**Hand-over after the visit to the retail chain's floor-care buyers**

They want an own-label robot vacuum cleaner that also mops and finds its way with a laser scanner. It is for flats with mixed hard floor and carpet, and often pets. Their present range gets stuck at door sills and under sofas, and owners dislike carrying the whole robot to the sink. They forecast 60,000 a year.

What they ask for:

- It passes under furniture with 110 mm of clearance and between chair legs 400 mm apart. Soft parts may brush the legs.
- No more than 3.8 kg without water, as it gets carried upstairs.
- 3,000 Pa suction, 0.6 L of dust and 0.36 L of water. Both are emptied and filled at the sink while the robot stays on the floor.
- Rated 30 W, and 180 minutes on a charge.
- At least 0.25 m/s on hard floor, and over 20 mm door sills.
- It must not drive off stairs.
- The main brush comes out without tools, because of hair.
- An hour a day for five years, indoors, 5 to 40 °C, with wet floors, fluff and grit.
- Laser class 1 to IEC 60825-1; battery to IEC 62133.

It must charge on the dock they already sell. The dock gives 24 V through two sprung contacts, 87 mm apart, which touch the robot's underside 55 mm behind its leading edge. They stand 13 mm above the floor and can be pressed down 4 mm.

Factory cost is to stay under 85 euros, packed. That is tight for a machine with a scanner, so expect it to decide some arguments.

We are an ordinary small-appliance maker. We have a toolroom, presses, moulding machines, a board line and assembly cells. Around us are suppliers for castings, turned and sintered parts, sheet metal, extrusions, rubber, springs, printed prototypes, motors and cells.

The designer's answer:

**What has to fit under 110 mm**

The scanner must see over the body, so it sets the height. I put it at the centre. At the rear it would stand over the container, whose lid reaches 77 mm, while the scanner's base starts at 61. A turret of 36 mm radius would then take 41 cm² × 16 mm = 65 mL out of 600 mL of dust room. Further forward it would displace the main board. At the centre the stack is the roller's chimney to 59, the base plate at 61, the turning deck at 75, its hood to 95 and a fixed cap to 99. The body's top is at 82, and the beam looks out at 85.5 between three posts 4 mm wide.

The body is round, 350 mm over the bumper's lip, so that it can turn where it stands.

The container is a drawer at the rear. I considered lifting a dust box out through a top lid, but the tank and mop would then need their own way out. With the dust above the water and the mop under the tank, one pull takes all three to the sink. The battery lies across the front as counterweight. Its 0.40 kg sits 92 mm ahead of the axle, and 0.36 kg of water sits about 105 mm behind it, so the two moments nearly cancel. The load left on the caster with both rooms full has to be weighed.

The roller lies between the wheels, 8 mm ahead of the axle line, where pitching over a sill moves it least. Ahead of the wheels it would want the battery's place.

**Sills, grip and the wheel drives**

With water the robot weighs 3.35 + 0.36 = 3.7 kg, or 36 N. Say 15 N rests on each tyre. To lift a 35 mm wheel over a 20 mm edge takes 15 N × √(35² − 15²) = 15 × 31.6 mm = 0.47 N·m. Friction alone would not hold at that angle, so the TPU tyre has two rows of 24 lugs, 1.5 mm deep, to hook the edge.

Hub motors with electronic commutation would save the gears, but the cost target rules them out. I take a brushed 370-size motor, 2.5 W at 5,000 rpm, with three spur stages: 48/12 × 46/14 × 60/13 = 60.7. That gives 82 rpm, or 0.30 m/s. Rated torque is 4.8 mN·m × 60.7 at about 70% efficiency = 0.2 N·m, and the short peak is put at 0.6. At that peak the last mesh carries 0.6 / 0.024 = 25 N. On 6 mm of module 0.8 this is about 13 MPa at the tooth root, which acetal stands, being good for about 25 in lasting service.

Each wheel hangs on a swing arm that can fall 27 mm, so the tyres still reach the floor when the belly rides on a sill. A long tension spring pulls with about 12 N on a 34 mm lever, against 70 mm to the axle, which gives 6 N at the tyre. At full drop only about 3.5 N remains. Whether that pulls a grounded belly free has to be worked out, and sets the spring. Arm and housing are PA6-GF30, because they hold gear centres and a constant spring load. The wheel runs on two 685 ball bearings on a 5 mm collared steel axle.

**Dirt, hair and air**

The roller is 40 mm across and 158 mm long, with two rubber blades and two rows of bristles. It needs speed more than torque. A 10 W motor at 8,000 rpm through 6.2:1 gives 1,290 rpm and 0.06 N·m, or 3 N at the blade's edge. Its housing floats on a pivot 50 mm behind and rides on two runners of 19.5 mm radius, so the blades reach 0.5 mm into the floor while the body rises by up to 2 mm or sinks by nearly 6 mm. A limp silicone bellows joins it to the fixed bulkhead. The guard below unlatches with two thumbs, and the roller then tilts out.

The side brushes turn at 6,000 / 42.9 = 140 rpm. Their 0.04 N·m is 0.5 N at the tips, 81 mm out. A felt ring keeps hair out of each brush's gear case.

The blower is bought complete, because its balance and driver are a specialist's work. Its impeller is 56 mm across and turns at 25,000 rpm, so the tips run at 73 m/s. At a pressure number of 0.5 that is 0.5 × 1.2 × 73² = 3,200 Pa with the inlet shut; 24,000 rpm would give 2,970 Pa, which is 30 too few. The air leaves the bin through mesh, foam and a pleated filter, and the body through slots in the rear skirt.

**Energy, sensing and leads**

A nickel-metal-hydride pack of 98 Wh would weigh about 1.4 kg at 70 Wh/kg and bring the robot to 4.35 kg. Eight lithium-ion cells of 3.4 Ah weigh 0.40 kg and hold 14.4 V × 6.8 Ah = 98 Wh. Cells of 2.6 Ah have a lower price, but their 75 Wh would last only 2.5 hours at 30 W. A third row of cells would take either the main board's place above or that of the power switch and speaker behind.

An hour a day for five years at 300 rpm is 33 million turns of the scanner. Slip rings would wear, so two coils carry the power and light carries the data. The head runs on one thin ball bearing, driven by a belt.

The bumper has 4 mm of travel on two light springs. Its two switches are turned 30° outward to feel side hits too. Five drop sensors look down at the front and sides, and two at the rear, one each side of the container. Without these two the robot could only back over floor it has just crossed, and set on the dock by hand it has crossed none.

Leads run from plugs along the board's edges, with free length at the swing arms and the roller motor. The battery's plug is keyed.

**Making and building it**

At 60,000 a year nearly every shell is injection moulded, and the shapes follow from that: drafted walls, mostly of 1.6 to 2.5 mm, and bosses that take tapping screws directly. The chassis and many parts inside are ABS, and the outer shell is PC-ABS. The welded container is PC, and the moulded gears are acetal but for the ring in the PA6 wheel. Axles and knurled pins are cold headed, since turning them would waste steel and time. Flat gaskets are die cut.

Wheel, brush and roller modules are built on the bench and dropped into the chassis from above, followed by blower, board and scanner. Every lead but the battery's is plugged in before the cover goes on with six screws from below. Bumper, battery, roller and side brushes follow. The battery comes out again after two screws, and each side brush after one.

**Check against the brief**

The higher bumper band asked for below, under sills, and the turret's switch are still missing from the model that follows, and hold up its release.

- Furniture, 110 mm: met, 99 mm. Anything between 82 and 99 mm high touches the turret, which has no switch and needs one, or the robot can wedge there.
- Chair legs, 400 mm: met. The body is 350 mm and the soft brushes sweep 372 mm.
- Mass: met, 3.35 kg of 3.8.
- Suction: not shown. 3,200 Pa is 7% over the need, on an assumed pressure number; the blower's curve has to be measured. The figure is for a shut inlet, so the floor sees less. With every drive loaded and the blower at its full 20 W the robot draws 14.4 V × 2.8 A = 40 W. So the controller keeps full speed for carpet. On hard floor it runs the blower at about 20,000 rpm and half its power, which brings the draw there to 30 W and the suction to about 2,050 Pa.
- Rated 30 W: missed on carpet, at 40 W. The buyers have to be asked whether hard floor may set the rating; otherwise the blower must take 10 W less, which leaves this one only about 2,050 of the 3,000 Pa.
- Dust: met. 0.65 L less 0.05 L for the filters leaves 0.6 L.
- Water: met. 186 cm² × 19.4 mm is 0.36 L; the baffles take about 4 mL of it, and the filling shaft above holds about 15 mL more.
- 180 minutes at 30 W: not shown. New cells give 98 / 30 = 3.3 hours, 9% over, before cold and ageing, which have to be allowed for. Carpet takes more, so the average draw has to be measured; three hours allow 98 / 3 = 32.6 W.
- Speed: met, 0.30 m/s against 0.25.
- 20 mm sills: missed for a square edge. The bumper's band starts at 17 mm and is upright from 18.5, so it meets the sill as a wall. I kept it low so that it feels low furniture feet. About 18 mm should pass, to be tested. The band must start above 20 mm, and the belly's slope behind it reach as high; lower feet then go unfelt. That moves the chassis' ledge at 19.3 mm, the bumper's lip at 24 and its springs and switches at 29.5, all below a window that starts at 33.7, and these heights have to be worked out together. The climb at 20 mm is to be tested too: with all 36 N on the tyres each wheel needs 18 N × 31.6 mm = 0.57 N·m, close to the 0.6 at which its peak is put.
- Stairs: to be tested, forwards and backwards. The rear drop sensors stand 82 mm behind the axle, so they reach an edge before the wheels do.
- Main brush without tools: met, by two thumb latches.
- Emptying and filling at the sink: met, as one drawer holds both.
- Mixed floors: open. The mop rises only 1.5 mm, so its wet cloth drags over carpet; it needs a lift, or the map must keep it off.
- Five years, at 5 to 40 °C and on wet floors: to be tested, the motors' brushes first. They need 1,825 hours, which many of this kind don't reach; their makers must state a life.
- Laser and battery standards: to be tested. A class 1 range module and a protected pack are specified.
- Dock: met. The plates are 87 mm apart, 55 mm behind the leading edge and 11 mm above the floor, so they press the contacts down by 2 of their 4 mm.
- Cost: not costed. A priced parts list has to show under 85 euros, packed, before release. Brushed motors, moulded gears, tapping screws and the absence of slip rings serve it.

design.py (build123d, millimetres) builds the pieces and their assembly, and ends with product, the parts list, where each made piece names the folder of its shop programs. Its other words: bodies: what moves as one, the first standing still; joins: how the copies of a body hold; joints: a tree, each at 0 in the pose drawn; stops: copies that meet at the end of a range; couples: gears, screws, belts and cables; followers: pushed along until they touch; rolls: how it runs on the floor; springs: their two ends; cables: drawn only; order: each copy with the way it comes from, and how far; show: about six seconds of the product at work; along: threaded on before the wire is fixed; bends: pressed aside as the other moves; limbs: a latch, tab or flap that bends as part of its piece; yearly: how many are made in a year; spec: the ratings, loads, sizes and flows of such a product; drives: what moves each axis; tools: tool points with their payload. Part 1 of 4:

FILE: design.py
"""Round vacuum and mop robot with a central laser scanner. The front is -y, the robot's left is +x."""
import functools
import math

from build123d import *


# ---- Mouldings and fastenings
WALL, OUTER_WALL, DRAFT, RUN, PRESS, LEAD = 2.0, 2.5, 0.6, 0.15, 0.04, 0.3
PIN_FIT = 0.99  # a small steel pin's hole in plastic, as a share of the pin; a plain pin is also shut in at both ends
BIG_PILOT, BIG_CLEAR, BIG_BOSS = 2.3, 3.2, 6.0  # for tapping screws 2.9
SMALL_PILOT, SMALL_CLEAR, SMALL_BOSS = 1.7, 2.4, 4.8  # for tapping screws 2.2
BACKLASH, SHIFT = 0.12, 0.3  # of moulded teeth
GATE_ROOM = (6, 2)  # a notch that clears the stub of a neighbour's gate
SHUT, COVE = 3, 1  # the lean of edges at which steel shuts on steel, and the radius of inside corners

# ---- Outside
HEIGHT, TOP, BELLY = 99, 82, 11.5
FLOOR, CEILING = BELLY + OUTER_WALL, TOP - OUTER_WALL
LIP_R, LIP_LOW, WAIST = 175, 24, 33
WAIST_R, CREASE_R, CREASE, SHOULDER_R, EDGE_R = 172.9, 172.1, 66.5, 170.7, 7
FLAT_R, BELLY_SLOPE, SLOPE_R = 144, 20, 158.3  # the belly is flat, and then slopes up to the band
STEP_R, STEP_END = 153.5, -21  # ahead of this y the slope ends sooner, to leave the strip its travel
STRIP_LOW, STRIP_TOP, STRIP_IN = 17, 19, 158
STRIP_FOOT, STRIP_KNEE, STRIP_EDGE = 18.5, 161, 0.8  # the band is upright down to its foot, and then falls gently inward
SKID_R, SKID_TIP, SKID_FLANK = 28, (-153, 6), 45  # round the caster the flat belly runs on to a round tip, between sloping flanks
SKID_HEEL, SKID_TOE, SKID_RISE, SKID_SLOT = 149.5, 159.5, 28, (-10.5, 10.5, -155.5, -152.5)  # the skid's nose rises between these radii
WINDOW_HALF, WINDOW_LOW, WINDOW_TOP, WINDOW_CORNER = 139, 33.7, 63.5, 2
TURRET_R, CAP_LOW, CAP_EDGE, POST_W, HEAD_R = 36, 89, 3, 4, 30.5
POST_ANGLES = (-90, 30, 150)

# ---- Chassis and cover
LEDGE, RIM_R, DISC_R, SHELF, FASCIA_R, COLLAR_R = 19.3, 161, 152.5, 79.9, 148, 38
RECESS = TOP - WALL
SOFFIT = RECESS - OUTER_WALL
TOWERS = [(s * x, y) for x, y in ((53, -135), (84, -68), (124, 68)) for s in (1, -1)]
TOWER_TOP, RIB_DEEP = 66, 1.8
RIBS = [(19, 21, -64, -42, 44), (67, 69, -64, -34, 40), (69, 80, -69, -67, 56), (110.5, 120, 67, 69, 60), (110.5, 146, 80, 82, 33), (110.5, 134.5, 99, 101.4, 70)]  # x, y and top
FRONT_WALL = (30, 45)  # degrees from the front
VENTS, VENT_W, VENT_HIGH = [s * (17 + 2.25 * k) + 90 - s * 90 for s in (1, -1) for k in range(9)], 4.4, 24  # degrees round the rear skirt
KEYS, KEY_D, KEY_ROOT, KEY_HIGH = [(11, -94), (-11, -94)], 12, -71, 5  # over tactile switches of that height
KEY_SCREWS = [(5, KEY_ROOT + 2), (-5, KEY_ROOT + 2)]
HANGER = 74.3  # underside of the cover's short bosses

# ---- Bumper, inside
BUMP, BUMPER_END, FLANGE_R, BUMPER_MID = 4, -4.5, 157, 29.5  # travel, ends, top flange, level of springs and switches
BUMP_SIDE = 2.5  # its travel to each side
STRIP_SCREW_R, STRIP_SCREW_ANGLES = 169, (-84, -62, -37, -13, 13, 37, 62, 84)
PEG_X, PEG_Y, PEG_W, PEG_LONG, PEG_VEE, PEG_POST = 157.4, -30, 6, 4, 25, 4  # a vee in each peg centres the bumper on a round post
BUMP_SPRING_X, BUMP_SPRING_Y, BUMP_SPRING_LONG = 26, -150, 16
BUMP_SPRING, LATCH_SPRING, WHEEL_SPRING, MOP_SPRING = (0.5, 6), (0.6, 6.2), (0.8, 8), (0.5, 10)  # wire and outside
BUMP_SWITCH_X, BUMP_SWITCH_Y, BUMP_SWITCH_TURN, FINGER_GAP = 134, -82, 30, 0.2  # turned outward, to feel hits from the front and from the side
SWITCH_HOLES, SWITCH_HIGH, SWITCH_NOSE, SWITCH_TRAVEL = 6.5, 5.8, 9, 4  # subminiature micro switch with a lever, which trips at 1.3
SWITCH_PUSH = 2.8  # by a dropped wheel

# ---- Wheel module: u along y, v up, w outward from the tyre's middle
TRACK, AXLE_Y, TYRE_R, TYRE_W = 232, 8, 35, 18
RIM, LUGS, LUG_DEPTH = 28.8, 24, 1.5
TREAD_GROOVE, TREAD_W, TREAD_DEPTH = 4.5, 1.5, 0.8
WHEEL_STAGES = ((12, 48, 0.5), (14, 46, 0.6), (13, 60, 0.8))  # pinion, wheel, module; the last wheel has inside teeth
U_SECOND = -(WHEEL_STAGES[2][1] - WHEEL_STAGES[2][0]) * WHEEL_STAGES[2][2] / 2
U_FIRST = U_SECOND - sum(WHEEL_STAGES[1][:2]) * WHEEL_STAGES[1][2] / 2
U_MOTOR = U_FIRST - sum(WHEEL_STAGES[0][:2]) * WHEEL_STAGES[0][2] / 2
ARM_BACK, ARM_FLOOR, ARM_RIM, SHIELD_R = 10, 12, 23, 27.5
MOTOR_TURN = 35  # the encoder's plug leans forward, clear of the roller's gear case
PIVOT, PIVOT_D, PIVOT_ENDS, DROP = (-70, -9), 4, (9, 27.5), 22
PIVOT_MID, PIVOT_BORE = sum(PIVOT_ENDS) / 2, PIVOT_D + 0.1  # drilled after moulding
PIVOT_LONG, PIVOT_BOSS = 26, 2
ARM_SCREWS = [(-2, 10), (-2, -10), (-66, 4)]
LUG, LUG_R, ANCHOR_U, SPRING_W, BEAK_W, SPRING_D = (-62, 25), 4.5, 19, 18, 19.5, WHEEL_SPRING[1]
BEAK_LONG, BEAK_T, BEAK_SLACK = 1.8, 1.7, 0.5  # its window is so much larger, for the mould's tapered blade
AXLE_D, GEAR_PIN_D, PIN_END, WHEEL_BEARINGS = 5, 2.5, 24.9, (-8, -2)  # bearings 685
FIRST_WEB, SECOND_WEB, BRUSH_WEB, IDLER_WEB = 20.2, 14.8, 6.3, 9  # the floors of the gears' recesses
AXLE_COLLAR, AXLE_TIP, AXLE_GROOVE = (6.8, 3, 4.2), (4, -7.9, -7.1), (3.2, -8.75, -8.1)  # diameter, from and to; DIN 6799 size 3.2
WELL = (103.8, 146.2, -69.5, 49.5)  # the wheel housing's x and y
WELL_LOW, WELL_TOP, WELL_EAR = 21.5, 75, 25
WELL_NOTCH, WELL_NOTCH_TOP = (WELL[0] - 2, WELL[0] + 5, -59, -26.5), 61  # the way for the motor and the leads
WELL_SCREWS = [(127, -73.5), (99.8, 43), (125, 53.5)]

# ---- Caster
CASTER_Y, CASTER_R, DOME_R, DOME_SHOULDER, DOME_LOW = -128, 19, 32, 8, 3
CASTER_WHEEL_W, CASTER_CROWN = 18, 2.6
TRAIL, CASTER_WHEEL_R, CASTER_PIN = 5, 9, (3, 28)
FORK_TOP, STEM_D, SOCKET_LOW, SOCKET_TOP = 30, 4, 31.4, 41
CLIP_GROOVE = (3.2, SOCKET_TOP + 0.15, SOCKET_TOP + 0.8)  # DIN 6799 size 3.2

# ---- Side brushes
BRUSH_X, BRUSH_Y, BRUSH_ANGLES = 105, -88, (-102.5, -77.5)
HUB_R, HUB_LOW, HUB_TOP, STAR_R, STAR_TOP, ROOT_W = 13, 8, 12.3, 16, 14.5, 5.8
ROOT_END, TUFT_SLOPE, TUFT_LONG, TUFT_W, TUFT_T, TUFT_IN = (26.5, 5.8), 31, 56, 4, 1.2, 4
ROOT_BEND, ROOT_LIFT = (18.5, 13), 8  # where a root bends, and how far a carpet lifts it
TUFT_BEND = 20  # the straight tufts would hang 24 below the wheels; the floor bends them flat on this radius
DISH_R, DISH_TOP = 26, 16
BRUSH_STAGE, BRUSH_SIDE, BRUSH_TURN = (12, 42, 0.5), 6, 52  # three like stages
BRUSH_STEP = sum(BRUSH_STAGE[:2]) * BRUSH_STAGE[2] / 2
BRUSH_A = math.sqrt(BRUSH_STEP ** 2 - BRUSH_SIDE ** 2)
BRUSH_B = BRUSH_A + math.sqrt(BRUSH_STEP ** 2 - 4 * BRUSH_SIDE ** 2)
BRUSH_AXES = [(0, 0), (BRUSH_A, BRUSH_SIDE), (BRUSH_B, -BRUSH_SIDE), (BRUSH_A + BRUSH_B, 0)]  # output, second, first, motor
BRUSH_EARS, CASE_R = [(-8, 15.5), (-8, -15.5), (50, 0)], 13.4
CASE_LOW, CASE_TOP, GEARS_LOW, GEAR_RISE, SQUARE, JOURNAL_D = 21.5, 37.5, 23.5, 4, 4.6, 7

# ---- Roller
ROLLER_Z, ROLLER_R, CORE_R, CORE_HALF, CORE_BORE, VEE = 24, 20, 11.5, 79, 18, 6
BRISTLE_R, RUNNER_R = 19.8, 19.5  # the guard's runners ride on the floor, which bends the blades by 0.5 and the bristles by 0.3
TONGUES, TONGUE_LONG, TONGUE_LOW, TONGUE_LEAD, BORE_DRAFT = (14, 40, 66), 8, 4, 12, 0.55  # x of the blades' barbed tongues
TUNNEL_R, TUNNEL_X, MOUTH_Z = 23.5, (-84, 92), 9.5
CHIMNEY, CHIMNEY_TOP = (-28, 28, 6, 32), 59
INLET_Z, INLET_W, INLET_H = 48, 48, 14
SPIGOT, SPIGOT_END, SPIGOT_BEAD, PORT = 1.5, 37, 0.8, 1.7  # how far spigot and bulkhead's port lie round the inlet
FOLDS, FOLD_PITCH, FOLD_DEPTH, FOLD_WALL, FOLD_FLATS = 5, 4.4, 3, 0.7, (1, 0.4)  # flats outside and inside a bend; the flanks are 0.6 thick
FLOAT_Y, FLOAT_X, FLOAT_D, FLOAT_UP, FLOAT_DOWN = 50, 79, 5, 1.4, 7.5
FLOAT_WORK = math.degrees(math.asin((ROLLER_Z - RUNNER_R) / FLOAT_Y))
ROLLER_GAP, THUMB_GAP = (-100.5, 100.5, -33, 35.5), (61, 75.5, 30, 41)  # the chassis' openings
REST_X, REST_Y, CATCH_X, CATCH, HOOK_W, BARB = 62, -36, 70, 1.8, 10, 0.8
SKID_KNEE, SKID_SLOPE, NOSE, GATE_Y = -14, 43, (-30.3, 23.3), -20.5  # the guard's front rides over sills, keeps its nose inside the belly when it has sunk, and lets dirt in 6 over the floor
FRONT_HOOK_LOW, RISE_STOP_X = 18.4, 45
LATCH_ARM, LATCH_ARM_TOP, KEEPER = (48, 75, 27.3, 29.5), 15.5, (67, 77, 29.7, 32.5)  # the guard's spring arms and the bars that they catch on
BARB_X, BARB_W = 71, 7.4  # the barbs on those arms
CAP_SCREW_X, ROLLER_PIN = 90, (3, 14)
ROLLER_STAGES, ROLLER_SLANT = ((14, 38, 0.8), (14, 32, 0.8)), 65
IDLER_R = sum(ROLLER_STAGES[1][:2]) * ROLLER_STAGES[1][2] / 2
MOTOR_R = IDLER_R + sum(ROLLER_STAGES[0][:2]) * ROLLER_STAGES[0][2] / 2
DRIVE_EARS, DRIVE_BOSS, DRIVE_RIM, DRIVE_SQUARE, CAP_D = [(18.5, -8), (-16, 13.5)], (0, 39.5), 12, 6, 14
DRIVE_BEARING, DRIVE_SEAT, DRIVE_PILOT, ROLLER_TILT = (12, 18, 4), -1.9, 22, 10  # bearing 6701; the roller tilts so far as it is lifted out

# ---- Container and mop
BULKHEAD, BAY_X, BAY_END, BAY_TOP, BAY_WALL, RAIL_X = 62, 108.7, 120, 77.3, 3.2, 102
MOUTH_FLARE, RAIL_END, RAMP, GASKET_SEAT, GASKET_WEB = (110, 3.5), 134, 30, 60.6, 3  # where the bay widens, and how much; the slope of all lead-ins
BIN_X, BIN_FRONT, BIN_R, BIN_TOP, SEAM, TANK_FRONT, TANK_LOW = 109, 64, 171.2, 75, 35.5, 67, 14.1
BIN_RIM, SEAL_T, SEAL_W, COLLAR, SEAL_LAND = 73.6, 2, 3.5, 1.2, 1.6  # the lid's gasket is squeezed by 30% on to the rim, and on to a land round the wells' collar
OUTLET, OUTLET_W, OUTLET_H = (68, 45), 35, 10  # x and z
FILTER_X, FILTER_Y, PLEATS, FOAM, MESH = 36, 71.1, 10, 3, 1.5
LATCH_WELL, LATCH_LOW, LATCH_POST, LATCH_TRAVEL, BARB_Y, BUTTON_X = (-15, 15, 149, 168), 60, 156, 3, 155, 11
BARB_PLAY = 0.8  # with the container pushed right home
HINGE_X, HINGE, HINGE_R, LUG_W, EAR_W, EAR_BORE = 90, (61.4, 74.5), 2.5, 9, 16, 5.5
LID_PIN, LID_TAIL, LID_OPEN = (2, 14), 3.5, 146
LID_CATCHES, LID_CATCH_Z, LID_WINDOW = (-24, 24), 60, 1.8  # degrees from the rear
FLAP_T, FLAP_HIGH, FLAP_Z, FLAP_ROOT = 0.5, 25, 51.5, 58
VALVE, VALVE_D, BEAD_X, BEAD_Z = (-68, 21), 7, 28, 19.5
FILLER, FILLER_DECK, PLUG, PLUG_D, TETHER, STUD_D = (-56, -17.4, 149, 200), 64, (-30, 156.5), 10, 19, 2.5
CLOTH, MOP_X, MOP_R, MOP_FRONT, BIN_MIDDLE = 4, 101, 168, 63.3, (0, 112)
MOP_UP, MOP_DOWN, MOP_SPRINGS, MOP_NOSE = 1.5, 2, [(45, 108), (-45, 108)], (50.5, 9.2)  # the plate floats, and its front is a ramp
LEAD_RIBS, LEAD_RIB_LOW = (0, 54, -54, 95, -95), 7  # they lift the body over a sill until the ramp takes it
DRIP_X, DRIP_Y, DRIP_D, DRIP_TOP = (14, 42, 70), 55.6, 1.2, 17.5  # the water's six outlets

# ---- Blower
BLOWER, DUCT, DUCT_KNEE, DUCT_LOW, DUCT_TOP, BLOWER_LOW = (70, 21), (48, 88, 7, 58), 28, 36, 52, 53.4
IMPELLER_D, INTAKE_D, VANES, BLOWER_RPM = 56, 24, 7, 25000  # the impeller's tips run at 73 m/s, which gives 3200 Pa at a pressure number of 0.5
SCROLL_R, SCROLL_GAIN, SCROLL_HIGH, SCROLL_MOUTH = 36, 7.2, 16.5, (28, 23)  # inside radius at the outlet, and its gain in a turn; the mouth's inner corner
STATOR_D, BLOWER_HIGH = 32, 22
DUCT_SCREWS, MOUNTS, MOUNT_Z = [(56, 47), (70, 47)], [(38, 50), (96, -8), (46, -10)], 60
MOUNT_BORE, MOUNT_NECK, MOUNT_TOP = 4.4, 6.5, MOUNT_Z + 4.2

# ---- Scanner, inside
BASE_LOW, BASE_TOP, BEARING_LOW, DECK_LOW, DECK_TOP, HOOD_TOP, BEAM = 61, 63, 66, 73, 75, 95, 85.5  # bearing 6804
SCAN_MOTOR, BELT_Z, BELT_D, BIG_PULLEY, SMALL_PULLEY = (-44, 26), 70, 1.5, 27.55, 3.3  # radii in the grooves
BASE_SCREWS, BASE_TONGUE = [(20, -40), (-20, -40)], 8
HOOD_SCREWS, OPTICS_SCREWS, LENS_X, COIL_D = [(22, 0), (-22, 0)], [(13, 17.5), (-13, 17.5)], 12, 14
GUARD_SCREW_R, GUARD_LOW, GUARD_RIM, POST_IN, POST_RIB = 41.3, 72.5, 77.2, 32, 1.7
TICKS, TICK_R, TICK_W, INDEX_W = 15, 27, 5, 2.2  # one tooth is narrow, and marks the head's zero

# ---- Electrics
CELLS, CELL_BAY, CELL_ROOF = (132, 37, 37), (-68, 68, -104, -65), 53  # eight 18650 cells
NICHE, NICHE_ROOF, SOCKET, VH_PITCH = (-62, -21.5, -67, -49), 44, (-52, -56.5), 3.96  # for the battery's lead and its keyed JST VH plug
SOCKET_EAR_X, SOCKET_EAR_Z = 10.5, 6.4  # its two ears
HATCH_SCREWS = [(73, -74), (-73, -74)]
BOARD, BOARD_Z, BOARD_T = (-72, 72, -125, -56), 60, 1.6
BOARD_SCREWS = [(54, -72), (-64, -66.5), (54, -100), (-54, -100), (0, -80)]
REAR_PLUGS = {"battery": -52, "roller": -39, "scanner motor": -30.5, "pump": -22.5, "scanner": -14, "interrupter": -5, "speaker": 3.5, "lamp": 35.5, "switch": 44.5, "blower": 60}  # x
TALL_PLUGS, TALL_DEPTH = {"battery": 13, "roller": 13, "switch": 9}, 16.5  # widths of the notches that they need in the shield
SIDE_PLUGS = {"wheel": -78, "switches": -89.4, "drop": -99.2, "eye": -109.6, "brush": -118.7}  # y, on both edges
FRONT_PLUGS, NOSE_PLUG = {"dock": 12, "drop": 33, "eye": 57.5}, -23  # x, on both sides of the middle eye's; the middle drop sensor's
PLUG_LEVEL, EYE_PLUG, EYE_SLOT = 64, 22, 14
SHIELD_TOP, SHIELD_SKIRT, SHIELD_SEAT = 70.4, 67, 64.6
ENCODER_R, ENCODER_TAB, ENCODER_T, MAGNET_GAP, TAG_SPAN = 12, (14, 20), 1.0, 2.2, 18
EYE_ANGLES, EYE_R, EYE_LOW, EYE_SIZE = (-49, -24, 0, 24, 49), 162.2, 42, (18, 35.2)  # on an arc inside the bumper as it is pushed in
EYE_PAIR, SHROUD, SHROUD_PEGS = (3.3, 5), (12.8, 7.6, 4), [(0, 2.6), (0, 7.4)]
DROP_SENSORS = [(35, -138, 17, 180), (-35, -138, 17, 0), (153.6, -13, LEDGE + WALL, 90), (-153.6, -13, LEDGE + WALL, 90), (0, -154.5, LEDGE + WALL, 0),
                (119.6, 90.5, LEDGE + WALL, 0), (-119.6, 90.5, LEDGE + WALL, 180)]  # the last two look down at the rear, beside the container
DROP_SIZE, DROP_EAR, DROP_EAR_Z, EAR_T = (14, 8, 9), (10.5, 2), 5.4, 1.6  # each is screwed down by an ear
CONTACT_X, CONTACT_Y, CONTACT_SIZE, CONTACT_LOW, CONTACT_SEAT, CONTACT_HOLES, CONTACT_T = 43.5, -120, (22, 12), 11, 20, 31, 0.4
CONTACT_END, CONTACT_BEND = 19, 0.6
SPEAKER, SPEAKER_D, ROCKER, ROCKER_Z = (0, -47), 23, (42, -47), 17.5
LAMP, LAMP_HOLES, PUMP, PUMP_EAR, PUMP_Z, SEAT_Z = (29, 44), 32, (-35, 45), (-55.5, 38.7), VALVE[1], 20
HOSE_BORE, HOSE_D = 2.5, 4.5  # stretched over barbs of 3

# Motors: can diameter and length, shaft diameter, shaft ahead and behind, screw size and spacing, pilot
WHEEL_MOTOR = (24.4, 30.8, 2, 12.5, 7, 2, 17, 6.4)
BRUSH_MOTOR = (32, 19.5, 2, 8.5, 0, 2, 17, 6.4)
ROLLER_MOTOR = (27.7, 38, 2.3, 11.5, 0, 2.5, 16, 10)
SCANNER_MOTOR = (24.4, 12.5, 2, 12, 0, 2, 17, 6.4)

SIDES = (1, -1)
CUT = Mode.SUBTRACT


# ---------------------------------------------------------------- Sketches
def polar(r, angle, centre=(0, 0)):
    return (centre[0] + r * math.cos(math.radians(angle)), centre[1] + r * math.sin(math.radians(angle)))


def swung(point, about, angle):
    dx, dy = point[0] - about[0], point[1] - about[1]
    return polar(math.hypot(dx, dy), math.degrees(math.atan2(dy, dx)) + angle, about)


def both(points):
    """The points and their mirror images across the robot's middle."""
    return [(s * x, y) for x, y in points for s in SIDES]


def lean(height):
    return rise(height, DRAFT)


def rise(run, angle):
    return run * math.tan(math.radians(angle))


def discs(d, *centres):
    with BuildSketch() as sketch:
        with Locations(*(centres or [(0, 0)])):
            Circle(d / 2)
    return sketch.sketch


def block(x0, x1, y0, y1, r=0, grow=0):
    with BuildSketch() as sketch:
        with Locations(((x0 + x1) / 2, (y0 + y1) / 2)):
            size = (abs(x1 - x0) + 2 * grow, abs(y1 - y0) + 2 * grow)
            RectangleRounded(*size, r) if r else Rectangle(*size)
    return sketch.sketch


def plate(w, h, at=(0, 0), r=0):
    return block(at[0] - w / 2, at[0] + w / 2, at[1] - h / 2, at[1] + h / 2, r)


def outline(*corners):
    """A polygon; a corner's third number is its radius."""
    points = [c[:2] for c in corners]
    turn = sum(a[0] * b[1] - a[1] * b[0] for a, b in zip(points, points[1:] + points[:1]))
    with BuildSketch() as sketch:
        Polygon(*(points if turn > 0 else points[::-1]), align=None)
        for x, y, r in (c for c in corners if len(c) == 3):
            fillet(sketch.vertices().sort_by_distance((x, y, 0))[0], r)
    return sketch.sketch


def wrap(*circles):
    """The band round circles (x, y, r), which are given anticlockwise; one may be given twice."""
    pairs = list(zip(circles, circles[1:] + circles[:1]))
    ways = [math.degrees(math.atan2(b[1] - a[1], b[0] - a[0]) - math.acos((a[2] - b[2]) / math.dist(a[:2], b[:2]))) for a, b in pairs]
    with BuildSketch() as sketch:
        with BuildLine():
            for k, (a, b) in enumerate(pairs):
                CenterArc(a[:2], a[2], ways[k - 1], (ways[k] - ways[k - 1]) % 360)
                Line(polar(a[2], ways[k], a), polar(b[2], ways[k], b))
        make_face()
    return sketch.sketch


def rounded(sketch, r):
    face = sketch.face()
    return Sketch([face.fillet_2d(r, face.vertices())])


def mirrored(sketch):
    """The sketch with its mirror image across the robot's middle."""
    return Sketch([*sketch.faces(), *(f.mirror(Plane.YZ) for f in sketch.faces())])


def teeth(count, module, shift, inside=False):
    """Involute teeth of 20 degrees, the first along +x; inside: the room that a ring's teeth leave."""
    pitch, angle = count * module / 2, math.radians(20)
    base = pitch * math.cos(angle)
    tip, root = pitch + module * (shift + (1.25 if inside else 1)), pitch + module * (shift - (0.9 if inside else 1.25))
    thick = module * (math.pi / 2 + 2 * shift * math.tan(angle)) + BACKLASH / 2 * (1 if inside else -1)
    involute = lambda a: math.tan(a) - a
    half = lambda r: math.degrees(thick / (2 * pitch) + involute(angle) - involute(math.acos(min(base / r, 1))))
    radii, edges = (root, (max(root, base) + tip) / 2 - 0.1 * module, tip), []
    for k in range(count):
        up, down = ([polar(r, 360 * k / count + s * half(r)) for r in radii] for s in (-1, 1))
        edges += [Edge.make_three_point_arc(*up), Edge.make_line(up[2], down[2]), Edge.make_three_point_arc(*down[::-1]), Edge.make_line(down[0], polar(root, 360 * (k + 1) / count - half(root)))]
    return Sketch([Face(Wire(edges))])


def meshed(turn, count, toward, mate):
    """How a gear of `mate` teeth stands, that lies at the angle `toward` from one of `count` teeth standing at `turn`."""
    return toward + 180 + 180 / mate - (turn - toward) * count / mate


# ---------------------------------------------------------------- Features of the piece in hand
def pad(sketch, start, end, draft=DRAFT, on=Plane.XY, mode=Mode.ADD):
    """Extrudes a sketch from one level to another, narrowing by the draft."""
    way = on.z_dir * math.copysign(1, end - start)
    faces = [on.offset(start) * face for face in sketch.faces()]
    extrude([f if f.normal_at().dot(way) > 0 else -f for f in faces], amount=abs(end - start), dir=way, taper=draft, mode=mode)


def pocket(sketch, start, end, draft=DRAFT, on=Plane.XY):
    pad(sketch, start, end, draft, on, CUT)


def hollow(sketch, mouth, floor, r=COVE):
    """A drafted pocket whose floor is rounded into its walls."""
    with BuildPart() as room:
        pad(sketch, mouth, floor)
        fillet(level_edges(room, floor), r)
    add(room.part, mode=CUT)


def level_edges(piece, z):
    return piece.edges().filter_by_position(Axis.Z, z - 0.01, z + 0.01)


def posts(d, centres, foot, tip, on=Plane.XY):
    """Round bosses, d across at the tip."""
    pad(discs(d + 2 * lean(abs(tip - foot)), *centres), foot, tip, on=on)


def holes(d, centres, mouth, end, on=Plane.XY, lead=LEAD, taper=False):
    """Cored holes with a lead-in."""
    way = math.copysign(1, end - mouth)
    entry = [(d / 2 + lead, mouth), (d / 2, mouth + way * lead)] if lead else [(d / 2, mouth)]
    pin = Solid.revolve(Plane.XZ * outline((0, mouth), *entry, (d / 2 - taper * lean(abs(end - mouth) - lead), end), (0, end)).faces()[0], 360, Axis.Z)
    add([on.location * Pos(*c) * pin for c in centres], mode=CUT)


def pilots(d, centres, mouth, end, on=Plane.XY):
    """Drafted holes for tapping screws, d across in the middle of the grip."""
    holes(d + 0.06, centres, mouth, end, on, taper=True)


def turned(*corners, at=(0, 0), mode=Mode.ADD):
    """Revolves a section of (radius, z) about an upright axis."""
    revolve(Pos(*at) * (Plane.XZ * outline(*corners)), Axis((*at, 0), (0, 0, 1)), mode=mode)


ACROSS = Plane.YZ  # sketches in (y, z), levels in x
ALONG = Plane.XZ  # sketches in (x, z), levels in -y
ORIGIN = [(0, 0)]


def shell_r(z):
    """The body's outer radius between waist and crease."""
    return WAIST_R + (CREASE_R - WAIST_R) * (z - WAIST) / (CREASE - WAIST)


def belly_z(r):
    return BELLY + rise(r - FLAT_R, BELLY_SLOPE)


SKIN = [(WAIST_R, WAIST), (CREASE_R, CREASE), (SHOULDER_R, TOP, EDGE_R)]
LINING = [(SHOULDER_R - OUTER_WALL + 0.2, CEILING, EDGE_R - OUTER_WALL), (CREASE_R - OUTER_WALL, CREASE), (WAIST_R - OUTER_WALL, WAIST)]
STRIP_SCREWS = [polar(STRIP_SCREW_R, a - 90) for a in STRIP_SCREW_ANGLES]
GUARD_SCREWS = [polar(GUARD_SCREW_R, a) for a in POST_ANGLES]
BRUSH_FRAMES = [Pos(s * BRUSH_X, BRUSH_Y) * Rot(0, 0, -90 - s * (90 - BRUSH_TURN)) for s in SIDES]
BRUSH_SCREWS = [tuple((frame * Pos(*ear)).position)[:2] for frame in BRUSH_FRAMES for ear in BRUSH_EARS]
CONTACT_SCREWS = both([(CONTACT_X + s * CONTACT_HOLES / 2, CONTACT_Y) for s in SIDES])
LAMP_SCREWS = [(LAMP[0] + s * LAMP_HOLES / 2, LAMP[1]) for s in SIDES]
SWITCH_SEAT = BUMPER_MID - SWITCH_HIGH / 2
BUMP_SCREWS, BUMP_PEGS = (both([polar(s * SWITCH_HOLES / 2, BUMP_SWITCH_TURN, (BUMP_SWITCH_X, BUMP_SWITCH_Y))]) for s in SIDES)
DRIPS = both([(x, DRIP_Y) for x in DRIP_X])
CELL_Y, SOCKET_SIZE = (CELL_BAY[2] + CELL_BAY[3]) / 2, (15, 10.5)
CELL_RIBS = [*(((0, CELL_Y, 0), CELL_BAY[1], turn) for turn in (0, 180)), *(((x, CELL_Y, 0), CELL_BAY[3] - CELL_Y, turn) for x, turn in ((45, 90), (-15, 90), (45, 270), (-45, 270)))]
LUG_DOWN = swung(LUG, PIVOT, -DROP)
LIFT_SWITCH = (TRACK / 2, AXLE_Y + LUG_DOWN[0] + 2 + SWITCH_NOSE - SWITCH_PUSH, TYRE_R + LUG_DOWN[1] + SWITCH_HIGH / 2)
IDLER, DRIVE_MOTOR = polar(IDLER_R, ROLLER_SLANT), polar(MOTOR_R, ROLLER_SLANT)
REST_Z = swung((REST_Y, FLOOR), (FLOAT_Y, ROLLER_Z), -FLOAT_DOWN)[1]
BEAD_LOW, COLLAR_Y = INLET_Z - INLET_H / 2 + 2, BULKHEAD - BAY_WALL + lean(INLET_Z - BELLY)
RISE_STOP_Z = swung(NOSE, (FLOAT_Y, ROLLER_Z), -FLOAT_UP)[1]


def eye_frame(angle):
    return Pos(0, BUMP) * Rot(0, 0, angle) * Pos(0, -EYE_R)


def drop_frame(x, y, z, angle):
    return Pos(x, y) * Rot(0, 0, angle)


DROP_SCREWS = [(*swung((x + DROP_EAR[0], y + DROP_EAR[1]), (x, y), angle), z + DROP_EAR_Z) for x, y, z, angle in DROP_SENSORS]
SOCKET_SCREWS = [(SOCKET[0] + s * SOCKET_EAR_X, SOCKET[1]) for s in SIDES]


# ---------------------------------------------------------------- Body
def bulkhead_ports():
    """For the bellows, the duct, the water probe and the scanner's tongue."""
    return inlet(PORT) + outlet(PORT) + discs(5.15, VALVE) + block(-BASE_TONGUE - RUN, BASE_TONGUE + RUN, BASE_LOW, BASE_TOP + 0.1)


def gasket_seats():
    return inlet(PORT + 1.3 + GASKET_WEB) + outlet(PORT + 0.2 + GASKET_WEB)


def bay_plan(grow, front, end):
    """The container's bay; its mouth is flared."""
    x, (knee, flare) = BAY_X + grow, MOUTH_FLARE
    side = [(x, front), (x, knee), (x + flare, BAY_END), (x + flare, end)]
    return outline(*side, *((-x, y) for x, y in side[::-1]))


def cell_room(grow):
    """The battery's bay, and the niche for its lead."""
    return block(*CELL_BAY, 2 + grow, grow), block(*NICHE, 2 + grow, grow)


def rise_stops(end, half=1.5):
    return mirrored(block(RISE_STOP_X - half, RISE_STOP_X + half, ROLLER_GAP[2] - 1, end))


def beside_strip(r, end):
    """What lies outside a radius and ahead of a y."""
    return block(-200, 200, -200, end) - discs(2 * r)


def skid_plan(grow):
    """At the ledge, where it is widest."""
    grow += rise(LEDGE - BELLY, SKID_FLANK)
    return wrap((0, CASTER_Y, SKID_R + grow), (0, SKID_TIP[0], SKID_TIP[1] + grow))


def make_chassis():
    """The tray that carries everything."""
    rear, caster, brushes = block(-200, 200, 0, 200), [(0, CASTER_Y)], both([(BRUSH_X, BRUSH_Y)])
    root, rim, lead_rib, bay_lean = BELLY + 1, WAIST_R - OUTER_WALL, ROLLER_GAP[3] + 1, lean(BAY_TOP - FLOOR)
    with BuildPart() as chassis:
        turned((0, BELLY), (RIM_R, BELLY), (RIM_R, LEDGE), (RIM_R - 0.2, WAIST), (RIM_R - WALL + 0.2, WAIST), (RIM_R - WALL, LEDGE + WALL + COVE), (RIM_R - WALL - COVE, LEDGE + WALL), (SLOPE_R - WALL, LEDGE + WALL),
               (SLOPE_R - WALL - COVE, belly_z(SLOPE_R - WALL - COVE + 0.4) + OUTER_WALL), (FLAT_R - 0.4, FLOOR), (0, FLOOR))
        pad(beside_strip(STEP_R - WALL - 0.1, STEP_END + WALL) & discs(2 * SLOPE_R), root, LEDGE + WALL)
        # Rear rim under the cover's skirt
        pad((discs(2 * (WAIST_R + lean(WAIST - LEDGE))) - discs(2 * (RIM_R - 4))) & rear, LEDGE, WAIST)
        with BuildPart(mode=CUT):
            turned((0, LEDGE + WALL), (rim - COVE, LEDGE + WALL), (rim, LEDGE + WALL + COVE), (rim + 0.15, WAIST), (0, WAIST))
            pad(block(-200, 200, WALL, 200), WAIST, LEDGE + WALL, mode=Mode.INTERSECT)
        pocket(mirrored(block(WELL[1] - 12, WELL[1] + 12, WELL[2] - 9, WELL[2] + 15) + block(BUMP_SWITCH_X - 3, RIM_R, BUMP_SWITCH_Y - 11, WELL[2] - 8)), WAIST, LEDGE + WALL)
        pocket(mirrored(block(BUMP_SPRING_X - 7, BUMP_SPRING_X + 7, -165, -152)) + block(-DROP_SIZE[0] / 2, DROP_SIZE[0] / 2, -165, -152, grow=0.5), WAIST, LEDGE + WALL)
        # Rooms that open downward: battery, caster, brush dishes, power switch, screw towers, the scanner's posts
        for room, roof in zip(cell_room(OUTER_WALL), (CELL_ROOF, NICHE_ROOF)):
            pad(room, root, roof + WALL)
        pad(mirrored(plate(16, 13, (HATCH_SCREWS[0][0] - 1.5, HATCH_SCREWS[0][1]), 3)), root, FLOOR + 4)
        posts(2 * (CASTER_R + 1 + WALL), caster, root, SOCKET_LOW + WALL)
        posts(STEM_D + 2 * WALL + 0.5, caster, SOCKET_LOW, SOCKET_TOP)
        for at in brushes:
            turned((0, root), (DISH_R + 1.6, root), (DISH_R - 3.4, DISH_TOP + WALL), (0, DISH_TOP + WALL), at=at)
        pad(plate(27, 21, ROCKER, 3), root, ROCKER_Z + WALL)
        posts(10.4, TOWERS, root, TOWER_TOP)
        for foot in (*cell_room(OUTER_WALL + COVE), discs(2 * (CASTER_R + 1.2 + WALL + COVE), *caster), discs(11.5 + 2 * COVE, *TOWERS)):  # bevelled, as they take the knocks
            pad(foot, FLOOR, FLOOR + COVE + 0.2, 45)
        posts(7, BASE_SCREWS, root, BASE_LOW - 7)
        posts(SMALL_BOSS, BASE_SCREWS, BASE_LOW - 7, BASE_LOW)
        # Container bay
        pad(bay_plan(BAY_WALL, BULKHEAD - BAY_WALL, BAY_END + 1), root, BAY_TOP)
        # Ribs; the front wall between the infrared boards
        for *room, top in RIBS:
            pad(mirrored(block(*room)), root, top)
        pad(block(-REST_X + 5, REST_X - 5, ROLLER_GAP[2] - WALL, ROLLER_GAP[2]), root, WAIST + 7)
        pad(mirrored((discs(2 * RIM_R + 0.8) - discs(2 * RIM_R - 5)) & outline((0, 0), *(polar(200, a - 90) for a in FRONT_WALL))), LEDGE, BAY_TOP)
        # Bosses
        posts(BIG_BOSS, BRUSH_SCREWS, root, CASE_TOP - WALL)
        posts(BIG_BOSS, both(WELL_SCREWS), root, WELL_LOW)
        posts(BIG_BOSS, HATCH_SCREWS, root, FLOOR + 13)
        posts(BIG_BOSS, DUCT_SCREWS, root, DUCT_LOW)
        posts(BIG_BOSS, both([(CAP_SCREW_X, FLOAT_Y)]), root, ROLLER_Z)
        posts(SMALL_BOSS, BOARD_SCREWS, CELL_ROOF + 1, BOARD_Z)
        posts(SMALL_BOSS, CONTACT_SCREWS, root, CONTACT_SEAT)
        posts(SMALL_BOSS, [*LAMP_SCREWS, PUMP_EAR], root, SEAT_Z)
        posts(SMALL_BOSS, SOCKET_SCREWS, NICHE_ROOF + 1, NICHE_ROOF + SOCKET_EAR_Z)
        for x, y, z in DROP_SCREWS:
            posts(SMALL_BOSS, [(x, y)], root, z)
        # Wheel well collars; the roller housing's saddles and upper stops
        pad(mirrored(block(WELL[0], WELL[0] + WALL, -27, WELL[3]) + block(WELL[0], 138, WELL[3] - WALL, WELL[3])), root, WELL_LOW)
        pad(mirrored(block(FLOAT_X + 0.2, FLOAT_X + 4.2, FLOAT_Y - 5, FLOAT_Y + 5)), root, ROLLER_Z)
        for s in SIDES:
            pocket(discs(FLOAT_D + 2 * RUN, (FLOAT_Y, ROLLER_Z)), s * FLOAT_X, s * (FLOAT_X + 5), 0, ACROSS)
        pad(rise_stops(NOSE[0] + 3), RISE_STOP_Z, RISE_STOP_Z + 8)
        pad(rise_stops(ROLLER_GAP[2], 2.7), root, RISE_STOP_Z, 0)
        # Seats of bumper springs, bumper switches, drop sensors, infrared boards, speaker and drip rail
        pad(mirrored(block(BUMP_SPRING_X - 5.2, BUMP_SPRING_X + 5.2, BUMP_SPRING_Y - 5, BUMP_SPRING_Y + 2.4)), root, BUMPER_MID + 4)
        pocket(mirrored(block(BUMP_SPRING_X - 3.3, BUMP_SPRING_X + 3.3, BUMP_SPRING_Y - 6, BUMP_SPRING_Y + lean(12))), BUMPER_MID + 4, LEDGE + WALL)
        pad(mirrored(block(BUMP_SPRING_X - 0.8, BUMP_SPRING_X + 0.8, BUMP_SPRING_Y - 4.8, BUMP_SPRING_Y + 1)), LEDGE + WALL, BUMPER_MID - 3.1)
        posts(SMALL_BOSS, BUMP_SCREWS, root, SWITCH_SEAT)
        posts(3.6, BUMP_PEGS, root, SWITCH_SEAT)
        pad(discs(2.2, *BUMP_PEGS), SWITCH_SEAT, SWITCH_SEAT + 3, 0)
        for sensor in DROP_SENSORS:
            pad(drop_frame(*sensor) * plate(DROP_SIZE[0] + 3.2, DROP_SIZE[1] + 3.2, r=1), root, sensor[2] + 3)
        pad(Sketch([(eye_frame(a) * plate(4.4, 5.2, (s * (EYE_SIZE[0] / 2 + 0.4), -0.1))).face() for a in EYE_ANGLES for s in SIDES]), LEDGE, EYE_LOW + EYE_SLOT)
        pad(discs(SPEAKER_D + 3.3, SPEAKER), root, FLOOR + 4)
        pad(discs(2.3, *both([(DRIP_X[-1] + 4.5, DRIP_Y)])), FLOOR, FLOOR + 1.5, 0)
        # The underside
        turned((FLAT_R, BELLY), (SLOPE_R - 0.1, belly_z(SLOPE_R - 0.1)), (SLOPE_R, LEDGE - COVE), (SLOPE_R + COVE, LEDGE), (200, LEDGE), (200, BELLY), mode=CUT)
        with BuildPart(mode=CUT):  # the strip's room
            turned((STEP_R - 0.1, BELLY), (STEP_R, LEDGE - COVE / 2), (STEP_R + COVE / 2, LEDGE), (200, LEDGE), (200, BELLY))
            pad(beside_strip(FLAT_R, STEP_END), BELLY, LEDGE, mode=Mode.INTERSECT)
        with BuildPart():  # the skid, whose flanks slope into the belly
            turned((FLAT_R - 2, BELLY), (SKID_HEEL, BELLY), (SKID_TOE, BELLY + rise(SKID_TOE - SKID_HEEL, SKID_RISE)), (SKID_TOE + 0.1, LEDGE),
                   (STEP_R - 1, LEDGE), (STEP_R - 1, belly_z(STEP_R) + 1), (FLAT_R - 2, root))
            pad(skid_plan(0), LEDGE, BELLY, SKID_FLANK, mode=Mode.INTERSECT)
        pad(bay_plan(BAY_WALL + 0.2, 84, RAIL_END) & discs(2 * WAIST_R - 1), LEDGE, BELLY)
        for x in LEAD_RIBS:  # the middle one takes the sprue
            with BuildPart():
                pad(plate(1.8 if x else 4.4, 40, (x, MOP_NOSE[0])), BELLY, LEAD_RIB_LOW)
                pad(outline((lead_rib, BELLY), (lead_rib + (BELLY - LEAD_RIB_LOW) / rise(1, RAMP), LEAD_RIB_LOW), (MOP_NOSE[0] - 1.2, LEAD_RIB_LOW), (MOP_NOSE[0] - 1, BELLY)), x - 3, x + 3, 0, ACROSS, Mode.INTERSECT)
        pocket(bay_plan(bay_lean, BULKHEAD - bay_lean, 200), BAY_TOP, FLOOR)
        pocket(block(-RAIL_X, RAIL_X, BULKHEAD, 200), FLOOR, BELLY, 0)
        pocket(outline((RAIL_END - 3.5, FLOOR), (RAIL_END + 1, FLOOR), (RAIL_END + 1, FLOOR - rise(4.5, RAMP))), -BAY_X - MOUTH_FLARE[1], BAY_X + MOUTH_FLARE[1], 0, ACROSS)
        for room, roof in zip(cell_room(0), (CELL_ROOF, NICHE_ROOF)):
            hollow(room, BELLY, roof)
        for at, wall, turn in CELL_RIBS:  # they close on the pack towards the roof
            pad(outline((wall + 0.5, FLOOR + 2), (wall - 0.1, FLOOR + 2), (CELLS[turn // 90 % 2] / 2 + 0.3, FLOOR + 8), (CELLS[turn // 90 % 2] / 2, CELL_ROOF), (wall + 0.5, CELL_ROOF)), -0.8, 0.8, 0, Plane(at, (*polar(1, turn), 0), (*polar(1, turn - 90), 0)))
        pocket(mirrored(plate(13, 9, (HATCH_SCREWS[0][0] - 2, HATCH_SCREWS[0][1]), 1.2)), BELLY, FLOOR + 2)
        pocket(plate(*GATE_ROOM, (0, CELL_BAY[2])), BELLY, FLOOR, 0)
        pocket(plate(*SOCKET_SIZE, SOCKET), NICHE_ROOF, NICHE_ROOF + WALL, 0)
        hollow(discs(2 * (CASTER_R + 1.2), *caster), BELLY, SOCKET_LOW)
        holes(STEM_D + RUN, caster, SOCKET_LOW, SOCKET_TOP)
        for at in brushes:
            turned((0, BELLY), (DISH_R, BELLY), (DISH_R - 4, DISH_TOP), (0, DISH_TOP), at=at, mode=CUT)
        holes(JOURNAL_D + 1, brushes, DISH_TOP + WALL, DISH_TOP)
        pocket(plate(23, 17, ROCKER, 1), BELLY, ROCKER_Z)
        pocket(plate(19, 12.7, ROCKER), ROCKER_Z, ROCKER_Z + WALL, 0)  # panel hole of a KCD1 rocker switch
        pocket(discs(7.3, *TOWERS), BELLY, TOWER_TOP - WALL)
        pocket(discs(4.3, *BASE_SCREWS), BELLY, BASE_LOW - 9)
        holes(BIG_CLEAR, TOWERS, TOWER_TOP - WALL, TOWER_TOP)
        # Openings for roller, wheels, contacts, sensors, lamp, water and sound
        pocket(block(*ROLLER_GAP, 2) + mirrored(block(*THUMB_GAP, 3)), FLOOR, BELLY, 0)
        pocket(mirrored(outline((WELL[0] + WALL, -29), (124.5, -29), (124.5, -55), (143.8, -55), (143.8, WELL[3] - WALL - 2), (WELL[0] + WALL, WELL[3] - WALL - 2))), WELL_LOW, BELLY)
        pocket(mirrored(plate(CONTACT_SIZE[0] + 0.4, CONTACT_SIZE[1] + 0.4, (CONTACT_X, CONTACT_Y))), FLOOR, BELLY, 0)
        for sensor in DROP_SENSORS:
            pocket(drop_frame(*sensor) * plate(DROP_SIZE[0] + 2 * RUN, DROP_SIZE[1] + 2 * RUN), sensor[2] + 3, sensor[2], 0)
            pocket(drop_frame(*sensor) * plate(DROP_SIZE[0] - 3, 6 if sensor[2] < LEDGE else 4), sensor[2], BELLY if sensor[0] else LEDGE)
        pocket(block(*SKID_SLOT, 1), BELLY, LEDGE)
        pocket(plate(22, 8, LAMP, 1), FLOOR, BELLY, 0)
        holes(DRIP_D, DRIPS, FLOOR, BELLY, lead=0)
        pocket(discs(SPEAKER_D + 0.3, SPEAKER), FLOOR + 4, FLOOR + 1, 0)
        pocket(discs(SPEAKER_D - 3, SPEAKER), FLOOR + 1, FLOOR, 0)
        holes(2.5, [SPEAKER, *(polar(6, 60 * k, SPEAKER) for k in range(6))], FLOOR, BELLY, lead=0)
        # Notches that guide and stop the bumper, slots of the infrared boards, ports in the bulkhead
        inner, back, post = PEG_X - PEG_W / 2 - BUMP_SIDE - lean(WAIST - LEDGE), PEG_Y + PEG_LONG + BUMP + lean(WAIST - LEDGE), PEG_Y - PEG_POST / 2 / math.cos(math.radians(PEG_VEE))
        pocket(mirrored(outline((inner, post), (RIM_R + 3, post), (RIM_R + 3, back), (inner + 1.7, back), (inner, back - 0.9))), WAIST, LEDGE)
        pad(discs(PEG_POST, *both([(PEG_X, post)])), LEDGE, LIP_LOW)
        pocket(Sketch([(eye_frame(a) * plate(EYE_SIZE[0] + 0.5, BOARD_T + 0.4)).face() for a in EYE_ANGLES]), EYE_LOW + EYE_SLOT, EYE_LOW)
        pocket(bulkhead_ports(), -BULKHEAD - 1, BAY_WALL - BULKHEAD, 0, ALONG)
        pocket(gasket_seats(), -BULKHEAD - 1, -GASKET_SEAT, 0, ALONG)
        pocket(mirrored(block(HINGE_X - EAR_W - 1.5, HINGE_X + LUG_W + 1.5, BULKHEAD - 5, BULKHEAD + 1)), BAY_TOP, HINGE[1] - 5)  # room for the lid's hinges
        # Pilot holes
        pilots(BIG_PILOT, BRUSH_SCREWS, CASE_TOP - WALL, LEDGE + 1.5)
        pilots(BIG_PILOT, both(WELL_SCREWS), WELL_LOW, WELL_LOW - 6.6)
        pilots(BIG_PILOT, HATCH_SCREWS, FLOOR + 2, FLOOR + 11.5)
        pilots(BIG_PILOT, DUCT_SCREWS, DUCT_LOW, FLOOR + 1)
        pilots(BIG_PILOT, both([(CAP_SCREW_X, FLOAT_Y)]), ROLLER_Z, FLOOR)
        pilots(SMALL_PILOT, BOARD_SCREWS, BOARD_Z, CELL_ROOF + 1.4)
        pilots(SMALL_PILOT, CONTACT_SCREWS, CONTACT_SEAT, FLOOR - 0.7)
        pilots(SMALL_PILOT, [*LAMP_SCREWS, PUMP_EAR], SEAT_Z, FLOOR)
        pilots(SMALL_PILOT, BUMP_SCREWS, SWITCH_SEAT, LEDGE + 0.6)
        pilots(SMALL_PILOT, BASE_SCREWS, BASE_LOW, BASE_LOW - 6)
        pilots(SMALL_PILOT, SOCKET_SCREWS, NICHE_ROOF + SOCKET_EAR_Z, NICHE_ROOF + 0.8)
        for x, y, z in DROP_SCREWS:
            pilots(SMALL_PILOT, [(x, y)], z, z - 5.6)
    return chassis.part


def skirt_gaps():
    """Where the skirt is left out, for the bumper, the container and the air: the plan at its foot, and the gap's top."""
    bay = BAY_X + MOUTH_FLARE[1] + 0.3 + rise(SOFFIT - WAIST, SHUT)
    vents = Sketch([(Rot(0, 0, a) * plate(10, VENT_W, (WAIST_R - 1, 0))).face() for a in VENTS])
    return (block(-200, 200, -200, rise(CEILING - WAIST, SHUT)), CEILING), (block(-bay, bay, 100, 200), SOFFIT), (vents, WAIST + VENT_HIGH)


def make_top_cover():
    """The lid of the body, with a recess for the fascia, a shelf for the bumper in front and a skirt behind."""
    front, *gaps = skirt_gaps()
    with BuildPart() as cover:
        turned(*SKIN, (FASCIA_R + 0.3, TOP), (FASCIA_R + 0.3, RECESS), (COLLAR_R + 0.15, RECESS), (COLLAR_R + 0.15, SOFFIT), (DISC_R - WALL, SOFFIT), (DISC_R - WALL, CEILING), *LINING)
        with BuildPart(mode=CUT):
            pad(front[0], WAIST, front[1], SHUT)
            pad(block(-200, 200, -200, 0), CEILING, TOP, -DRAFT)
            pocket(discs(2 * (DISC_R - 1)), WAIST, TOP, 0)
        with BuildPart(mode=Mode.ADD):
            turned((DISC_R - WALL, TOP), (DISC_R, TOP), (DISC_R, SHELF), (RIM_R, SHELF), (RIM_R, SOFFIT), (DISC_R - WALL, SOFFIT))
            pad(block(-200, 200, -200, 1), WAIST, TOP, 0, mode=Mode.INTERSECT)
        for plan, top in gaps:
            pocket(plan, WAIST, top, SHUT)
        # Stiffening ribs, the container's catch, and the bosses
        ribs = plate(268, 1.4, (0, -54)) + plate(272, 1.4, (0, 56)) + mirrored(block(TOWERS[0][0] - 0.7, TOWERS[0][0] + 0.7, TOWERS[0][1], 56) + block(94.3, 95.7, -113, 56))
        pad(ribs, SOFFIT, SOFFIT - RIB_DEEP, 0)
        pad(block(-BUTTON_X - 6, BUTTON_X + 6, BARB_Y + BARB_PLAY, BARB_Y + BARB_PLAY + WALL), CEILING, SOFFIT, 0)
        pocket(block(-BUTTON_X - 0.6, BUTTON_X + 0.6, BARB_Y + BARB_PLAY + WALL, 200), SOFFIT, TOP, -DRAFT)
        posts(BIG_BOSS, TOWERS, SOFFIT, TOWER_TOP)
        posts(SMALL_BOSS, GUARD_SCREWS + KEY_SCREWS, SOFFIT, HANGER)
        pilots(BIG_PILOT, TOWERS, TOWER_TOP, SOFFIT + 1)
        pilots(SMALL_PILOT, GUARD_SCREWS + KEY_SCREWS, HANGER, RECESS)
        holes(KEY_D + 1.2, KEYS, SOFFIT, RECESS)
        pocket(plate(*GATE_ROOM, (0, FASCIA_R)), TOP, RECESS, 0)
    return cover.part

def make_fascia():
    """The glossy top plate."""
    bore = TURRET_R + 0.5
    with BuildPart() as fascia:
        turned((bore, TOP), (FASCIA_R, TOP, 0.4), (FASCIA_R, RECESS), (COLLAR_R, RECESS), (COLLAR_R - 0.1, SOFFIT), (bore + 0.2, SOFFIT))
        holes(KEY_D + 0.8, KEYS, RECESS, TOP)
    return fascia.part


def window_opening():
    return block(-WINDOW_HALF, WINDOW_HALF, WINDOW_LOW, WINDOW_TOP, WINDOW_CORNER)


def make_bumper():
    with BuildPart() as bumper:
        turned((LIP_R - OUTER_WALL, LIP_LOW), (LIP_R, LIP_LOW), (LIP_R - 0.2, WAIST, 0.6), *SKIN, (FLANGE_R, TOP), (FLANGE_R, SHELF + 0.5), (LINING[0][0], SHELF, LINING[0][2]), LINING[1],
               (shell_r(WAIST - 1.5) - OUTER_WALL, WAIST - 1.5), (LIP_R - OUTER_WALL - 0.2, BUMPER_MID))
        pocket(block(-200, 200, BUMPER_END, 200), LIP_LOW, TOP, 0)
        pocket(window_opening(), 80, 200, 0, ALONG)
        # Screw bosses, spring seats and switch fingers
        pad(Sketch([(Rot(0, 0, a) * (discs(SMALL_BOSS, (0, -STRIP_SCREW_R)) + block(-0.75, 0.75, -LIP_R + 1.5, -STRIP_SCREW_R))).face() for a in STRIP_SCREW_ANGLES]), BUMPER_MID, LIP_LOW)
        pilots(SMALL_PILOT, STRIP_SCREWS, LIP_LOW, BUMPER_MID)
        seat, face = BUMP_SPRING_LONG - BUMP_SPRING_Y, polar(SWITCH_NOSE + FINGER_GAP, BUMP_SWITCH_TURN - 90, (BUMP_SWITCH_X, BUMP_SWITCH_Y))
        ends = [polar(r, BUMP_SWITCH_TURN, face) for r in (-4.8, 3.6)]
        finger = outline(*ends, *((x + s * 0.3, y - 20) for (x, y), s in zip(ends[::-1], SIDES))) & discs(2 * LIP_R - 3)
        pad(mirrored(plate(8, 1.5, (BUMP_SPRING_X, BUMPER_MID))), 171.8, seat, on=ALONG)
        pad(mirrored(plate(4.4, 1.4, (BUMP_SPRING_X, BUMPER_MID))), seat, seat - 4, on=ALONG)
        pad(mirrored(plate(1.3, 3.6, (BUMP_SPRING_X, BUMPER_MID))), 171, seat - 3.6, on=ALONG)
        with BuildPart():
            pad(mirrored(finger), BUMPER_MID - 1, BUMPER_MID + 1, 0)
            pad(plate(2 * LIP_R, 1.9, (0, BUMPER_MID)), 20 - face[1], -5 - face[1], on=ALONG, mode=Mode.INTERSECT)
    return bumper.part


def make_window():
    """Infrared-passing pane, welded by its flange behind the bumper's opening."""
    low, top = WINDOW_LOW - 1.7, WINDOW_TOP + 2
    with BuildPart() as window:
        turned(*((shell_r(z) - deep, z) for z, deep in ((WINDOW_LOW + 0.15, 0), (WINDOW_TOP - 0.15, 0), (WINDOW_TOP - 0.05, OUTER_WALL), (WINDOW_LOW + 0.05, OUTER_WALL))))
        pad(plate(2 * WINDOW_HALF - 0.1, 2 * HEIGHT), 94, 200, on=ALONG, mode=Mode.INTERSECT)
        pad(window_opening(), 80, 200, 0, ALONG, Mode.INTERSECT)
        with BuildPart():  # the flange
            turned(*((shell_r(z) - OUTER_WALL - deep, z) for z, deep in ((low, 0), (top, 0), (top, 1.2), (low, 1.2))))
            pad(outline((0, 0), polar(400, -90 - 56.5), polar(400, -90 + 56.5)), low, top, 0, mode=Mode.INTERSECT)
    return window.part


def make_bumper_strip():
    """The band under the bumper's lip. Its flange runs under the chassis' rim, and its pegs centre the bumper and end its travel."""
    wing = PEG_Y - rise(PEG_W / 2, PEG_VEE)
    peg = outline((PEG_X, PEG_Y), (PEG_X + PEG_W / 2, wing), (PEG_X + PEG_W / 2, PEG_Y + PEG_LONG), (PEG_X - PEG_W / 2, PEG_Y + PEG_LONG), (PEG_X - PEG_W / 2, wing))
    with BuildPart() as strip:
        turned((STRIP_IN, STRIP_LOW), (STRIP_KNEE, STRIP_LOW), (WAIST_R - 0.2, STRIP_FOOT, STRIP_EDGE), (WAIST_R, LIP_LOW), (WAIST_R - 1.8, LIP_LOW),
               (WAIST_R - WALL, STRIP_FOOT + 1.6, COVE), (RIM_R + BUMP + 0.3, STRIP_TOP), (STRIP_IN + 0.05, STRIP_TOP))
        posts(7, STRIP_SCREWS, STRIP_TOP - 0.2, LIP_LOW)
        pocket(block(-200, 200, BUMPER_END, 200), LIP_LOW, STRIP_LOW)
        pocket(block(-RIM_R, RIM_R, PEG_Y + PEG_LONG, 0), STRIP_TOP, STRIP_LOW, 0)  # clear of the belly's slope
        pocket(skid_plan(BUMP + 0.3) & discs(2 * SKID_TOE + 1, (0, -BUMP)), STRIP_TOP, STRIP_LOW, 0)  # clear of the skid
        pad(mirrored(peg), STRIP_LOW, STRIP_TOP + 4.5)
        pocket(discs(4.8, *STRIP_SCREWS), STRIP_LOW, LIP_LOW - WALL)
        holes(SMALL_CLEAR, STRIP_SCREWS, LIP_LOW - WALL, LIP_LOW, lead=0)
    return strip.part


def turret_r(z):
    return TURRET_R - lean(z - CAP_LOW)


def make_turret_guard():
    """A flat cap on three ribbed posts; the ring that they stand on is screwed under the cover at each post."""
    half, bore = POST_W / 2, TURRET_R + 0.5
    flank = [(half - 0.1, GUARD_LOW), (half + 0.1, CAP_LOW, 0.8), (half + 2, CAP_LOW), (half + 2, HEIGHT)]
    with BuildPart() as guard:
        turned((0, HEIGHT), (turret_r(HEIGHT), HEIGHT, CAP_EDGE), (TURRET_R, CAP_LOW), (bore, GUARD_RIM), (bore + 0.5, GUARD_RIM), (bore + 0.5, GUARD_LOW), (turret_r(GUARD_LOW) - WALL, GUARD_LOW),
               (turret_r(HEIGHT) - WALL, HEIGHT - WALL, 1), (0, HEIGHT - WALL))
        with BuildPart():  # a rib behind each post
            turned((POST_IN + lean(HEIGHT - GUARD_LOW), GUARD_LOW), (TURRET_R - 1, GUARD_LOW), (TURRET_R - 1, HEIGHT - 1.5), (POST_IN, HEIGHT - 1.5))
            pad(Sketch([(Rot(0, 0, a) * plate(10, POST_RIB, (TURRET_R - 2, 0))).face() for a in POST_ANGLES]), HEIGHT - 1, GUARD_LOW, mode=Mode.INTERSECT)
        with BuildPart(mode=CUT):  # the three slots for the beam
            pad(discs(4 * TURRET_R), GUARD_LOW, CAP_LOW, 0)
            for a in POST_ANGLES:
                pocket(outline(*flank, *((-c[0], *c[1:]) for c in flank[::-1])), 0, 2 * TURRET_R, 0, Plane.YZ.rotated((0, 0, a)))
        turned((bore + lean(GUARD_RIM - GUARD_LOW), GUARD_LOW), (GUARD_SCREW_R + 3.5, GUARD_LOW), (GUARD_SCREW_R + 3.5, HANGER), (COLLAR_R + 0.5, HANGER),
               (COLLAR_R + 0.5 - lean(GUARD_RIM - HANGER), GUARD_RIM), (bore, GUARD_RIM))
        holes(SMALL_CLEAR, GUARD_SCREWS, GUARD_LOW, HANGER, lead=0)
    return guard.part


def make_keys():
    """Start and home keys on two spring arms."""
    low = HANGER - 1.2
    with BuildPart() as keys:
        pad(discs(KEY_D + 2.5, *KEYS) + mirrored(block(KEYS[0][0] - 1.5, KEYS[0][0] + 1.5, KEYS[0][1], KEY_ROOT)), low, HANGER, 0)
        pad(block(-13, 13, KEY_ROOT - 1.5, KEY_ROOT + 5.5, 1), GUARD_LOW, HANGER, 0)
        posts(KEY_D, KEYS, HANGER, TOP)
        pocket(discs(KEY_D - 2.4, *KEYS), low, TOP - 1.4)
        for rib in ((4.2, 1.2), (1.2, 4.2)):
            pad(Sketch([plate(*rib, key).face() for key in KEYS]), TOP - 1, BOARD_Z + BOARD_T + KEY_HIGH + 0.2)
        holes(SMALL_CLEAR, KEY_SCREWS, GUARD_LOW, HANGER, lead=0)
    return keys.part


def make_battery_cover():
    with BuildPart() as hatch:
        for room in cell_room(-0.25):
            pad(room, BELLY, FLOOR, 0)
        pad(mirrored(plate(11, 8.5, (HATCH_SCREWS[0][0] - 1.25, HATCH_SCREWS[0][1]), 1.2)), BELLY, FLOOR + 2)
        pad(Sketch([plate(1.4, CELLS[1] - 3, (x, CELL_BAY[2] + 19.5)).face() for x in (-50, -17, 17, 50)]), FLOOR, FLOOR + 0.6, 0)
        pocket(discs(6, *HATCH_SCREWS), BELLY, FLOOR + 0.5, 0)
        holes(BIG_CLEAR, HATCH_SCREWS, FLOOR + 0.5, FLOOR + 2, lead=0)
    return hatch.part
